**Background**

Control rooms and AV installers keep small video extenders in 19-inch racks. The extenders have no rack ears, so they lie loose on shelves and shift when cables are handled. We need a 1U rack mount tray that holds them in order.

**Goals**

- Hold one to four extenders side by side in one rack unit. When there are fewer than four, the installer can space them wider.
- Let one person swap an extender from the front aisle, without tools and without moving its neighbours.
- Nothing that is undone during a swap may drop into the equipment below.
- Include the screws for the extenders.

**Constraints**

- Extenders: up to 100 mm wide, 130 mm long and 26 mm high, 0.4 kg each. Their bases have M3 threaded holes at least 5 mm deep, in the patterns of the hole chart supplied with this brief.
- Rack: EIA-310, front posts only. The opening is 450 mm, the hole rows are 465.1 mm apart and the unit is 44.45 mm high. Customers fit one M6 cage nut per side, in the unit's middle hole.
- Load: 2 kg of extenders and cables, evenly spread, standing for years. No permanent bend, and no more than 1 mm of sag midway between the posts.
- Reach: at most 160 mm behind the front face of the posts and 25 mm ahead of it, to clear a rack door.
- Kit mass: at most 2 kg.
- The tray must earth to the rack through its mounting.
- Indoor equipment rooms; black finish.
- Volume: 3,000 kits a year.
- The maker is a general metalwork firm with machining, welding, presses, cutting, bending and assembly. Outside suppliers provide moulding, casting, extrusion, finishing and standard hardware.

## Design

**What hangs on two screws**

The tray hangs from one M6 screw per side, so everything behind the posts is overhang. The extenders and cables weigh 2 kg. With about 0.8 kg of carriers under them, that makes 28 N, acting about 72 mm behind the ears. The frame adds some 7 N at 40 mm. The moment is 28 × 72 + 7 × 40 ≈ 2,300 N·mm, or 1.15 N·m per ear. This moment sizes the ears, and the sag limit sizes the deck.

**Getting one extender out from the front**

The extenders are held by screws in their bases. On a plain tray 146 mm deep those screws would sit underneath, and a swap would mean taking the whole tray out of the rack.

So each extender gets its own mounting plate, which slides in from the front and locks there. The deck then needs to carry only the front part of the plates. It reaches 82 mm from the front of the ears, while the plates reach 146 mm. A full-depth deck would add 64 × 442 × 1.9 mm of steel, about 0.42 kg, and still hang on the same two ears.

Four plates 109 mm wide stand at 111 mm pitch. The front lip has twelve pairs of holes at 37 mm, a third of that pitch, so fewer plates can be spread out.

**Dividing up 44 mm of height**

The lip is folded down. Folded up, it would block the plates' way in. The deck's top is 11 mm above the ears' lower edge and a plate's top is at 14.8 mm. That leaves 29.1 mm below the top of the 43.9 mm ears, for extenders of 26 mm.

**A deck that stays flat**

The deck is 1.9 mm DC01 steel. As a flat strip 80 mm wide it would sag about 4 mm over 442 mm under 34 N. With the lip in front and a flange folded down behind, its second moment of area rises from about 46 to 950 mm⁴. The sag becomes 5 × 34 × 442³ / (384 × 205,000 × 950) ≈ 0.2 mm.

Thicker sheet is the other way to stiffness, but a flat strip would need about 3.2 mm to sag less than 1 mm. It would weigh about 0.27 kg more than the folded deck, nearly all that the mass limit leaves free with a spare plate in the kit, and have no lip for the plates to lock to.

A shallow bead also runs along the deck. It is pressed downward, so the plates slide over it.

**Ears as separate brackets**

Ear, wall and deck could be one blank. But the ear reaches below the deck, and in the flat that part would lie where the end of the lip has to be. Each ear is therefore its own bracket: ear, side wall and a foot that lies under the deck.

The wall runs forward as an arm above the lip's end and joins the ear through a neck 27.4 mm high, which runs up to the ear's top edge. This is the weakest section. Treated as a twisted strip, it sees 3 × 1,150 / (27.4 × 1.9²) ≈ 35 MPa in shear. DC01 yields at about 115 MPa in shear, and at about 81 MPa when it is as soft as the grade allows. A neck of 13.5 mm would see 71 MPa, too close to the softest steel.

The slots are 11 × 7.5 mm and give an M6 screw 2.5 mm each way sideways. At the ear folds the body is 449.5 mm wide, inside the 450 mm opening.

**Locking a plate by hand**

Each plate has a front tab that stops against the lip. A pilot pin in the tab enters a plain 4 mm hole, and an M3 thumb screw enters the tapped hole beside it.

The pin is there because a seated plate's middle lies only about 6 mm ahead of the end of the deck's flat. A small push at the rear would tip an unlocked plate. The pin's 1.5 mm tip finds the hole from 1.25 mm aside, and its 3 mm body leaves 0.5 mm of play. If the pin meets solid lip, it holds the tab 4.5 mm away, and the screw, which reaches 2.9 mm, can't engage.

A loose thumb screw could fall. A sprung latch would have to be designed and tooled for this plate. A bought captive screw does the job: undone, it springs back 3 mm, which takes its tip inside the tab, and a collar keeps it in its ferrule. The lip gives it about 1.75 mm of thread, or 3.5 turns. Finger torque of 0.3 N·m clamps with roughly 0.3 / (0.2 × 0.003) = 500 N.

The knob is 8 mm across and ends 0.2 mm above the ears' lower edge, so one of 10 mm would leave the rack unit.

**Keeping screw heads off the deck**

The plate is 1.52 mm DC01. A runner joggled down along each side lifts its top 2.3 mm off the deck. Countersunk screws sit flush in the round holes. The slots can't seat a cone along their travel, so they take hexagon heads, which are 2 mm high and clear the deck by 0.3 mm. The kit has fifteen countersunk and ten hexagon screws, all M3 × 6, which enter an extender by about 4.5 mm.

**Processes for 3,000 frames and 15,000 plates**

The frame is punched on a turret and folded on a press brake. The lip's holes come within 1.9 mm of the bend, so each has a 9 mm slot in the fold above it, which keeps the bend from pulling it oval. The threads are tapped after folding.

The ears are laser-cut from one blank shape, folded to either hand and tumbled.

The plates, at 15,000 a year with a spare in every kit, justify a progressive die. It asks for holes wider than the sheet is thick and well away from the bends, shallow joggles and rounded corners.

Frame and plates are powder coated black. The threads and the backs of the ears are masked, the latter so that bare steel meets the rack.

Pins, captive screws and small screws are bought.

**Order of assembly**

1. Spot weld each foot under the deck, three welds a side, in a jig that pins the two rack slots. Then coat.
2. Swage a pin and flare a captive screw into each plate's tab.
3. Bag the small screws and pack them with the tray, the five plates and the instructions.
4. On site, bolt the tray to the posts, screw each extender to its plate, slide it in and tighten the knob.

**Check against the brief**

- One to four extenders, wider spacing: met. Plates lock in 37 mm steps. Three evenly spaced plates stand 18.5 mm off centre, and the outermost pair of holes at each end can't take a plate, because the wall is in the way.
- Extender size: met, with 29.1 mm of height and 111 mm of pitch. The plate's screw holes and slots have still to be checked against every pattern in the hole chart.
- Swap from the front, without tools, neighbours in place: partly met. A plate comes out and goes in by hand, but a new extender that isn't yet on a plate needs a screwdriver or, for hexagon screws, a 5.5 mm spanner. The kit therefore has a fifth plate, so that a spare extender can be screwed on beforehand; that makes 15,000 plates a year. Whether this preparation with tools is allowed has still to be asked of the buyer. Plates are 2 mm apart, about 1 mm with all play taken up, and the outer ones then clear the side walls by about 0.3 mm.
- Nothing drops: met by the captive screw. Its life is to be tested.
- Screws included: met for extenders that take up to two hexagon and three countersunk screws. For five plates the bag holds 5 × 2 = 10 and 5 × 3 = 15; with only six hexagon screws, four extenders that each use two slots would be two short. The hole chart has still to show that no extender takes more.
- Rack fit: met at nominal size. Body 449.5 mm, height 43.9 mm, slots 465.1 mm apart. The ear folds leave only 0.25 mm a side in the opening, so the folding and welding tolerances must be added up before release, and the first trays must be gauged there after coating.
- 2 kg without permanent bend: met by the strip sum, which gives 35 against 81 MPa for the softest steel. Steel doesn't creep at room temperature.
- Sag of 1 mm: not shown yet. The beam sum gives about 0.2 mm, but leaves out the slots in the lip's fold, the give of the ears and the twist from a load some 30 mm behind the deck's middle. These have to be worked out together at the plates' rear ends.
- Reach: met. 144.1 mm behind the posts' face, and 18.5 mm ahead of it with a knob undone.
- Mass: met, at about 1.7 kg with the fifth plate.
- Earthing: to be tested on a painted rack. There the paint insulates the ears' bare backs, so a toothed washer under each M6 head has to bite through the tray's coat, and the cage nut through the rack's paint. The washers aren't in the model yet.
- Black finish: met. The ferrules of the captive screws and the small screws are ordered blackened, as zinc plating would stay bright beside the black sheet metal and knobs.
- Indoor rooms: partly met, by the coat. The ears' bare backs still need a rust protection that conducts, and the lip's bare threads need one too.

The main weakness is a hand on the overhanging plates. By the strip sum at 115 MPa, about 18 N on the rear end of an outer plate starts to yield an ear's neck on a loaded tray. This needs a test, and the instructions in the kit say that the plates are no hand-hold. It comes from a slim ear on one screw. With a neck of 13.5 mm about 5 N would do it, which is why the neck runs up to the ear's top edge. That is still far from a hand's 100 N, which would take sheet about 4 mm thick, too thick to fold so close to the rack slot. The rack slot also lies only 2.3 mm from the ear's fold and may flare a little in bending. The hand load stays open: the buyer must say whether the plates have to bear it. If so, the ears must change, for instance to thick ones welded instead of folded.

design.py (build123d, millimetres) builds the pieces and their assembly, and ends with product, the parts list, where each made piece names the folder of its shop programs. Its other words: bodies: what moves as one, the first standing still; joins: how the copies of a body hold; joints: a tree, each at 0 in the pose drawn; after: joints that move first; holds_by: the pair that keeps a setting, or hand, or load; loose: taken away before the rest moves; stops: copies that meet at the end of a range; order: each copy with the way it comes from, and how far; show: about six seconds of the product at work; stands: false if it is held, hung or bolted down; mounted: what a wall, door or bench holds; set: formed after fitting; beside: lies by the product; carries: the load of its use; yearly: how many are made in a year; spec: the ratings, loads, sizes and flows of such a product; turn: leaves its place by turning; tools: tool points with their payload.

FILE: design.py
"""1U rack tray for video extenders, with its four mounting plates and a spare laid out in front of it."""
from math import atan2, degrees, radians, tan

from build123d import *


WIDTH, HEIGHT, DEPTH = 482.4, 43.9, 146
T, BEND_R = 1.9, 1  # frame and ears, 14 gauge
PLATE_T, PLATE_R = 1.52, 0.8  # plates, 16 gauge
THREAD, THREAD_PITCH = 3, 0.5  # M3 throughout

# Frame: y = 0 is the front of the ears, z = 0 their lower edge
DECK_Z, DECK_BACK = 11, 82
LIP_W, LIP_BOTTOM, NOTCH_FRONT, EDGE_R = 448, 0.3, 12, 2
FLANGE_BOTTOM = 1  # the rear edge is folded down against sag
BEAD_Y, BEAD_L, BEAD_W, BEAD_H = 16, 432, 2.3, 0.4
PAIRS, PITCH, HOLE_Z, PLAIN_D = 12, 37, 4.2, 4
PLAIN_X, THREAD_X = -9.5, 4  # the middles of the plain row and the tapped row
LEAD_IN = 3.3  # countersink of the tapped holes
FOLD_SLOT_L = 9

# Ears: EIA-310, 19 inch, 1U, one M6 screw in the middle hole of the unit. Each is folded from its side wall
RACK_HOLES = 465.1
BODY_W = 447.5  # EIA-310: walls and their folds pass the 450 between the posts
EAR_SLOT, NECK_R = (11, 7.5), 1
WALL_TOP, WALL_BACK, WALL_SLOPE, WALL_R = HEIGHT, 42, 72, 14  # level with the ears, for a high neck
WINDOW_TOP, WINDOW_BACK = 16.5, 20
# In the deck's blank an ear would overlap the lip, so its wall ends in a foot under the deck
FOOT_W, FOOT_BACK, RELIEF = 20, 78, 4.5

# Mounting plate: y = 0 is the back of its tab, z = 0 the underside of its runners
PLATES, PLATE_PITCH = 4, 3 * PITCH
PLATE_W, TOP_W, RISE, CORNER_R = 109, 98, 2.3, 1
TAB_W, TAB_R, TAB_HOLE = 71, 2, 4.75
TAB_H = 14.8
SCREW_HOLE = 3.4
COUNTERSINK = 5.2  # from below, for flush heads; the hexagon heads bear beside the slots
SCREW_HOLES = [(0, 11), (0, 22.5), (0, 48), (0, 87.5), (-4, 126), (-23, 110),
               (17, 51), (17, 123), (21.5, 26.5), (21.5, 77), (39, 24), (39, 82)]
SLOTS = [(39, 44, 4.5), (39, 67, 4.5), (-41.5, 5, 5.5), (41.5, 5, 5.5)]  # x, y, length
SPOTS = [(34.5, 101, 2.5), (40.5, 125, 5)]  # x, y, diameter

# Pilot pin behind the tab, swaged flush with its front. It enters the plain hole of a pair
# ahead of the screw, and keeps an unlocked plate from tipping
PIN_D, PIN_L, PIN_TIP, PIN_TAPER, TENON_D, SWAGE_D = 3, 4.5, 1.5, 2, 2.2, 3

# Captive thumb screw with a plastic knob. It floats 0.4 each way in its ferrule. Undone, a spring in the
# ferrule draws the tip back into the tab, until the collar on the shank meets the rolled-in mouth
FERRULE_D, FERRULE_L, FERRULE_BORE, CHAMBER_D, FLOOR_T, MOUTH_T = 6.5, 7, 3.8, 5.3, 0.9, 0.7
FLARE_D = 5.3  # the ferrule is flared into a countersink behind the tab
KNOB_D, KNOB_L, FLUTES, FLUTE_R, FLUTE_DEPTH = 8, 7, 12, 0.6, 0.4
COLLAR_D, COLLAR_T = 4.5, 0.6
SHANK_L, THREAD_L, POINT, STROKE = 11.4, 4, 0.6, 3

# The bagged screws that hold the user's extenders to the plates
SCREW_L, SCREW_GAP = 6, 9
FLAT_SCREWS, FLAT_HEAD, CROSS, CROSS_DEPTH = 15, 5, (2.6, 0.6), 1.2  # M3 with a small head and a cross recess
HEX_SCREWS, HEX_AF, HEX_H = 10, 5.5, 2  # ISO 4017 M3

PULL = 290  # how far the loose plates lie in front of their seats
SPARE_PULL = 200  # how far the spare plate lies in front of the others

WALL_X = BODY_W / 2 - T
EAR_X = T + BEND_R
FOOT_Z = DECK_Z - T
WALL_FOOT = FOOT_Z + BEND_R
WALL_CREST = WALL_BACK - (WALL_TOP - WALL_FOOT) / tan(radians(WALL_SLOPE))
DECK_W = 2 * (WALL_X - BEND_R)
FOLD_AXIS = (2 * T + BEND_R, DECK_Z - T - BEND_R)
PLATE_BACK = DEPTH - T
TAB_BOTTOM = RISE + PLATE_T - TAB_H
TAB_HOLE_Z = HOLE_Z - DECK_Z

# Middle lines of the bent sections
DECK_LINE = [(DECK_BACK - T / 2, FLANGE_BOTTOM), (DECK_BACK - T / 2, DECK_Z - T / 2),
             (T + T / 2, DECK_Z - T / 2), (T + T / 2, LIP_BOTTOM)]
EAR_LINE = [(T / 2, WINDOW_BACK), (T / 2, T / 2), (WIDTH / 2 - WALL_X, T / 2)]
RUNNER_LINE = [(0, RISE + PLATE_T / 2), (TOP_W / 2, RISE + PLATE_T / 2),
               (TOP_W / 2 + RISE, PLATE_T / 2), (PLATE_W / 2, PLATE_T / 2)]
TAB_LINE = [(PLATE_BACK, RISE + PLATE_T / 2), (-PLATE_T / 2, RISE + PLATE_T / 2), (-PLATE_T / 2, TAB_BOTTOM)]

FOOT_OUTLINE = [(-BEND_R - x, y) for x, y in ((0, WALL_BACK), (RELIEF, WALL_BACK), (RELIEF, FOOT_BACK),
                                              (FOOT_W, FOOT_BACK), (FOOT_W, WINDOW_BACK), (0, WINDOW_BACK))]

ABOVE, BELOW = (Align.CENTER, Align.CENTER, Align.MIN), (Align.CENTER, Align.CENTER, Align.MAX)


def row(centre, count, pitch):
    return [centre + (i - (count - 1) / 2) * pitch for i in range(count)]


def bent(line, thickness, radius):
    """Section of the bent sheet about its middle line."""
    with BuildSketch() as section:
        with BuildLine():
            FilletPolyline(line, radius=radius + thickness / 2)
        trace(line_width=thickness)
    return section.sketch


def make_frame():
    with BuildPart() as frame:
        # Right half of rear flange, deck and lip
        with BuildSketch(Plane.YZ):
            add(bent(DECK_LINE, T, BEND_R))
        extrude(amount=LIP_W / 2)
        with BuildSketch():
            with Locations((DECK_W / 2, NOTCH_FRONT)):
                Rectangle(LIP_W - DECK_W, DECK_BACK, align=Align.MIN)
        extrude(amount=DECK_Z, mode=Mode.SUBTRACT)
        fillet(frame.edges().filter_by(Axis.Y).sort_by_distance((DECK_W / 2, DECK_BACK, FLANGE_BOTTOM))[0], EDGE_R)
        mirror(about=Plane.YZ)
        # Bead, pressed downward so that the plates slide over it
        for z, mode in ((DECK_Z - T, Mode.ADD), (DECK_Z, Mode.SUBTRACT)):
            with BuildSketch(Plane((0, BEAD_Y, z), x_dir=(1, 0, 0), z_dir=(0, 0, -1))):
                Rectangle(BEAD_L + 2 * BEAD_H, BEAD_W + 2 * BEAD_H)
            extrude(amount=BEAD_H, taper=45, mode=mode)
        # Pairs of holes in the lip, each under a relief slot as wide as the fold
        plain, tapped = row(PLAIN_X, PAIRS, PITCH), row(THREAD_X, PAIRS, PITCH)
        with Locations([Plane.XZ.offset(-T) * Pos(x, HOLE_Z) for x in plain]):
            Hole(PLAIN_D / 2, T)
        with Locations([Plane.XZ.offset(-T) * Pos(x, HOLE_Z) for x in tapped]):
            CounterSinkHole(THREAD / 2, LEAD_IN / 2, T, 90)
        with BuildSketch(*[Plane.YZ.offset(x) for x in plain + tapped]):
            with Locations(FOLD_AXIS):
                Rectangle(2 * T, 2 * T, align=(Align.MAX, Align.MIN))
        extrude(amount=FOLD_SLOT_L / 2, both=True, mode=Mode.SUBTRACT)
    return frame.part


def make_right_ear():
    """Ear, side wall and foot; x = 0 is the inner face of the wall."""
    with BuildPart() as ear:
        # Ear and its fold: the front outline, cut from the bent section
        with BuildSketch(Plane.XZ) as front:
            Polygon((EAR_X, 0), (WIDTH / 2 - WALL_X, 0), (WIDTH / 2 - WALL_X, HEIGHT), (0, HEIGHT),
                    (0, WINDOW_TOP), (EAR_X, WINDOW_TOP), align=None)
            fillet(front.vertices().sort_by_distance((EAR_X, WINDOW_TOP))[0], NECK_R)
            fillet(front.vertices().sort_by_distance((EAR_X, 0))[0], EDGE_R)
            fillet(front.vertices().group_by(Axis.X)[-1], EDGE_R)
            with Locations((RACK_HOLES / 2 - WALL_X, HEIGHT / 2)):
                SlotOverall(*EAR_SLOT, mode=Mode.SUBTRACT)
        extrude(amount=-WINDOW_BACK)
        with BuildSketch():
            add(bent(EAR_LINE, T, BEND_R))
        extrude(amount=HEIGHT, mode=Mode.INTERSECT)
        # Wall, with the arm that runs over the window
        with BuildSketch(Plane.YZ) as wall:
            Polygon((WINDOW_BACK, WALL_FOOT), (WALL_BACK, WALL_FOOT), (WALL_CREST, WALL_TOP), (T + BEND_R, WALL_TOP),
                    (T + BEND_R, WINDOW_TOP), (WINDOW_BACK, WINDOW_TOP), align=None)
            fillet(wall.vertices().sort_by_distance((WALL_CREST, WALL_TOP))[0], WALL_R)
            fillet(wall.vertices().sort_by_distance((WINDOW_BACK, WINDOW_TOP))[0], EDGE_R)
        extrude(amount=T)
        # Fold and foot, with a round relief where the fold ends
        with BuildSketch(Plane.XZ.offset(-WALL_BACK)):
            with Locations((-BEND_R, WALL_FOOT)):
                Circle(BEND_R + T)
                Circle(BEND_R, mode=Mode.SUBTRACT)
                Rectangle(2 * T, 2 * T, align=(Align.MIN, Align.MAX), mode=Mode.INTERSECT)
        extrude(amount=WALL_BACK - WINDOW_BACK)
        with BuildSketch(Plane.XY.offset(FOOT_Z)):
            with BuildLine():
                Polyline(FOOT_OUTLINE[-1], FOOT_OUTLINE[0])
                FilletPolyline(FOOT_OUTLINE, radius=EDGE_R)
            make_face()
        extrude(amount=-T)
    return ear.part


def make_left_ear():
    return mirror(make_right_ear(), Plane.YZ)


def make_plate():
    with BuildPart() as plate:
        # Top and runners
        with BuildSketch(Plane.XZ.offset(-PLATE_BACK)):
            add(bent(RUNNER_LINE, PLATE_T, PLATE_R))
            mirror(about=Plane.YZ)
        extrude(amount=PLATE_BACK - PLATE_R)
        corners = plate.edges().filter_by(Axis.Z).group_by(Axis.X)
        fillet(corners[0] + corners[-1], CORNER_R)
        # Front tab, with the seats of thumb screw and pilot pin
        with BuildSketch(Plane.YZ):
            add(bent(TAB_LINE, PLATE_T, PLATE_R))
        extrude(amount=TAB_W / 2, both=True)
        fillet(plate.edges().filter_by(Axis.Y).group_by(Axis.Z)[0], TAB_R)
        with Locations(Pos(THREAD_X, 0, TAB_HOLE_Z) * Rot(X=-90)):
            CounterSinkHole(TAB_HOLE / 2, FLARE_D / 2, PLATE_T, 90)
        with Locations(Pos(PLAIN_X, -PLATE_T, TAB_HOLE_Z) * Rot(X=90)):
            CounterSinkHole(TENON_D / 2, SWAGE_D / 2, PLATE_T, 90)
        # Holes and slots for the bases of different extenders
        with Locations([Pos(x, y, RISE) * Rot(X=180) for x, y in SCREW_HOLES]):
            CounterSinkHole(SCREW_HOLE / 2, COUNTERSINK / 2, PLATE_T, 90)
        with BuildSketch(Plane.XY.offset(RISE)):
            for x, y, length in SLOTS:
                with Locations((x, y)):
                    SlotOverall(length, SCREW_HOLE)
            for x, y, diameter in SPOTS:
                with Locations((x, y)):
                    Circle(diameter / 2)
        extrude(amount=PLATE_T, mode=Mode.SUBTRACT)
    return plate.part


def make_pin():
    """z = 0 is the front of the tab."""
    with BuildPart() as pin:
        Cone(TENON_D / 2, SWAGE_D / 2, (SWAGE_D - TENON_D) / 2, align=BELOW)
        Cylinder(TENON_D / 2, PLATE_T, align=BELOW)
        with Locations((0, 0, -PLATE_T)):
            Cylinder(PIN_D / 2, PIN_L, align=BELOW)
        tip = pin.faces().sort_by(Axis.Z)[0]
        chamfer(tip.edges(), (PIN_D - PIN_TIP) / 2, PIN_TAPER, reference=tip)
    return pin.part


def make_ferrule():
    """Fixed part of the captive screw; z = 0 is the front of the tab."""
    with BuildPart() as ferrule:
        Cylinder(FERRULE_D / 2, FERRULE_L, align=ABOVE)
        Cylinder(TAB_HOLE / 2, PLATE_T, align=BELOW)
        with Locations((0, 0, -PLATE_T)):
            Cone(FLARE_D / 2, TAB_HOLE / 2, (FLARE_D - TAB_HOLE) / 2, align=ABOVE)
        Hole(FERRULE_BORE / 2)
        with Locations((0, 0, FLOOR_T)):
            Cylinder(CHAMBER_D / 2, FERRULE_L - FLOOR_T - MOUTH_T, align=ABOVE, mode=Mode.SUBTRACT)
    return ferrule.part


def make_thumb_screw():
    """Moving part of the captive screw; z = 0 is the underside of the knob, which bears on the ferrule."""
    with BuildPart() as screw:
        with BuildSketch():
            Circle(KNOB_D / 2)
            with PolarLocations(KNOB_D / 2 + FLUTE_R - FLUTE_DEPTH, FLUTES):
                Circle(FLUTE_R, mode=Mode.SUBTRACT)
        extrude(amount=KNOB_L)
        Cylinder(THREAD / 2, SHANK_L, align=BELOW)
        chamfer(screw.edges().sort_by(Axis.Z)[0], POINT)
        with Locations((0, 0, -STROKE - MOUTH_T)):
            Cylinder(COLLAR_D / 2, COLLAR_T, align=BELOW)
    return screw.part


def make_flat_screw():
    with BuildPart() as screw:
        Cone(THREAD / 2, FLAT_HEAD / 2, (FLAT_HEAD - THREAD) / 2, align=BELOW)
        Cylinder(THREAD / 2, SCREW_L, align=BELOW)
        with BuildSketch():
            Rectangle(*CROSS)
            Rectangle(*CROSS, rotation=90)
        extrude(amount=-CROSS_DEPTH, mode=Mode.SUBTRACT)
    return screw.part


def make_hex_screw():
    with BuildPart() as screw:
        with BuildSketch():
            RegularPolygon(HEX_AF / 2, 6, major_radius=False)
        extrude(amount=HEX_H)
        Cylinder(THREAD / 2, SCREW_L, align=BELOW)
    return screw.part


# A loose plate leans on its tab and the rear of its runners; levelled about PIVOT, it is at its seat's height
TILT = degrees(atan2(-TAB_BOTTOM, PLATE_BACK))
PIVOT = T - PULL - (DECK_Z + TAB_BOTTOM) / tan(radians(TILT))
BAYS = row(0, PLATES, PLATE_PITCH)
LYING = [Pos(x, PIVOT) * Rot(X=-TILT) * Pos(0, T - PULL - PIVOT, DECK_Z) for x in BAYS]
LYING.append(Pos(Y=-SPARE_PULL) * LYING[-1])  # the spare
TAB_SEATS = [place * Pos(THREAD_X, -PLATE_T, TAB_HOLE_Z) * Rot(X=90) for place in LYING]
SCREW_ROW = [Pos(x, -PULL - 3 * SCREW_GAP) * Rot(X=180) for x in row(0, FLAT_SCREWS + HEX_SCREWS, SCREW_GAP)]
TIGHT = 360 * STROKE / THREAD_PITCH

if __name__ == "__main__":
    frame, left_ear, right_ear, plate = make_frame(), make_left_ear(), make_right_ear(), make_plate()
    pin, ferrule, thumb_screw = make_pin(), make_ferrule(), make_thumb_screw()
    flat_screw, hex_screw = make_flat_screw(), make_hex_screw()
    assembly = Compound(children=[
        Location((0, 0, 0)) * frame,  # Frame-1
        Location((-WALL_X, 0, 0)) * left_ear,  # Left ear-1
        Location((WALL_X, 0, 0)) * right_ear,  # Right ear-1
        *[place * plate for place in LYING],  # Mounting plate
        *[seat * Pos(X=PLAIN_X - THREAD_X) * pin for seat in TAB_SEATS],  # Pilot pin
        *[seat * ferrule for seat in TAB_SEATS],  # Ferrule
        *[seat * Pos(Z=FERRULE_L + STROKE) * thumb_screw for seat in TAB_SEATS],  # Thumb screw
        *[place * flat_screw for place in SCREW_ROW[:FLAT_SCREWS]],  # Countersunk screw
        *[Pos(Z=HEX_H) * place * hex_screw for place in SCREW_ROW[FLAT_SCREWS:]],  # Hexagon screw
    ])

UNITS = range(1, PLATES + 1)
PACKED = range(1, PLATES + 2)  # with the spare
SPARE = [f"{piece}-{PLATES + 1}" for piece in ("Mounting plate", "Pilot pin", "Ferrule", "Thumb screw")]
EARS = ["Left ear-1", "Right ear-1"]
BAGGED = [f"{kind} screw-{n + 1}" for kind, count in (("Countersunk", FLAT_SCREWS), ("Hexagon", HEX_SCREWS))
          for n in range(count)]
STEEL = {"material": "steel DC01", "finish": "black paint"}  # black powder coat
CAPTIVE = {"bought": "flare-in sprung captive thumb screw M3 with plastic knob", "material": "steel", "grams": 1}
LOAD = 28  # newtons: four plates, and 2 kg of extenders and cables
M3 = {"d": THREAD, "pitch": THREAD_PITCH}
product = {
    "name": "1U rack tray for video extenders",
    "yearly": 3000,
    "pieces": {
        "Frame": {"folder": "frame", **STEEL},
        "Left ear": {"folder": "left_ear", **STEEL},
        "Right ear": {"folder": "right_ear", **STEEL},
        "Mounting plate": {"folder": "plate", **STEEL},
        "Pilot pin": {"bought": f"swage-in pilot pin {PIN_D} x {PIN_L}", "material": "steel",
                      "finish": "blackened steel", "set": True},
        "Ferrule": {**CAPTIVE, "finish": "blackened steel", "set": True},
        "Thumb screw": {**CAPTIVE, "finish": "black plastic", "threads": [
            {**M3, "male": True, "from": [0, 0, THREAD_L - SHANK_L], "to": [0, 0, -SHANK_L]}]},
        "Countersunk screw": {"bought": f"small-head countersunk cross-recess screw M{THREAD}x{SCREW_L}",
                              "material": "steel", "finish": "blackened steel", "threads": [
            {**M3, "male": True, "from": [0, 0, (THREAD - FLAT_HEAD) / 2], "to": [0, 0, -SCREW_L]}]},
        "Hexagon screw": {"bought": f"ISO4017 M{THREAD}x{SCREW_L}", "material": "steel", "finish": "blackened steel"},
    },
    "bodies": {
        "frame": ["Frame-1", *EARS],
        **{f"plate {n}": [f"Mounting plate-{n}", f"Pilot pin-{n}", f"Ferrule-{n}"] for n in UNITS},
        **{f"screw {n}": [f"Thumb screw-{n}"] for n in UNITS},
    },
    # The deck lies on the feet, which set its height and tilt. Each foot takes three spot welds, 22 apart,
    # in a jig that pins the two rack slots
    "joins": [*[[ear, "Frame-1", "weld"] for ear in EARS],
              *[[f"{piece}-{n}", f"Mounting plate-{n}", "stake"] for piece in ("Pilot pin", "Ferrule") for n in PACKED]],
    "joints": [
        # A hand lifts a plate level and slides it over the deck until its pin is in the lip. These are the four-unit bays;
        # for two or three units it locks at other pairs of holes
        *[{"name": f"bay {n}", "type": "turn-slide", "on": "frame", "moves": f"plate {n}", "loose": True,
           "at": [x, PIVOT, 0], "axis": [0, 1, 0], "about": [1, 0, 0],
           "range": {"slide": [0, PULL], "turn": [0, TILT]}, "after": {f"bay {n}.turn": TILT}}
          for n, x in zip(UNITS, BAYS)],
        *[{"name": f"lock {n}", "type": "screw", "on": f"plate {n}", "moves": f"screw {n}", "pitch": THREAD_PITCH,
           "at": seat.position, "axis": -seat.z_axis.direction, "range": [0, TIGHT],
           "holds_by": [f"Thumb screw-{n}", f"Ferrule-{n}"],
           "after": {f"bay {n}.turn": TILT, f"bay {n}.slide": PULL}} for n, seat in zip(UNITS, TAB_SEATS)],
    ],
    "stops": [
        *[{"joint": f"bay {n}.slide", "at": PULL, "between": [f"Mounting plate-{n}", "Frame-1"]} for n in UNITS],
        *[{"joint": f"lock {n}", "at": end, "between": [f"Thumb screw-{n}", f"Ferrule-{n}"]}
          for n in UNITS for end in (0, TIGHT)],
    ],
    "order": [
        {"put": ["Frame-1"]},
        *[{"put": [ear], "from": [side, 0, 0], "travel": 30} for ear, side in zip(EARS, (-1, 1))],
        {"put": [f"Mounting plate-{n}" for n in PACKED], "from": [0, 0, 1], "travel": 30},
        {"put": [f"Pilot pin-{n}" for n in PACKED], "from": -TAB_SEATS[0].z_axis.direction, "travel": 10},
        *[{"put": [f"Ferrule-{n}", f"Thumb screw-{n}"], "from": seat.z_axis.direction, "travel": 10}
          for n, seat in zip(PACKED, TAB_SEATS)],
        {"put": BAGGED, "from": [0, 0, 1], "travel": 10},
    ],
    "show": [
        {"move": {f"bay {n}.turn": TILT for n in UNITS}, "seconds": 0.6},
        *[{"move": {f"bay {n}.slide": PULL}, "seconds": 0.9} for n in UNITS],
        {"move": {f"lock {n}": TIGHT for n in UNITS}, "seconds": 2},
    ],
    # The load enters through the runners of the seated plates
    "carries": [{"on": ["Frame-1"], "newtons": LOAD}],
    "stands": False,
    "mounted": EARS,
    "beside": BAGGED + SPARE,
    "spec": {"mates": [[EARS[0], "rack 19 1U"]], "size": [WIDTH, None, HEIGHT], "grams": 1720, "rated_kg": 2,
             "loads": [{"on": "Frame-1", "newtons": newtons, "way": way, "at": at} for newtons, way, at in (
                 (LOAD, [0, 0, -1], [0, DEPTH / 2, DECK_Z]),  # under the middles of the seated plates
                 (100, [0, 1, 0], [BAYS[1], T, HOLE_Z]),  # a hand on the lip
                 (100, [0, 0, -1], [BAYS[1], DECK_BACK / 2, DECK_Z]))],  # a hand on the deck
             "swap": {"pull": [0, -1, 0], "grip": "Thumb screw-1", "release": "lock 1", "tools": False,
                      "undo": ["Thumb screw-1"]}},
}
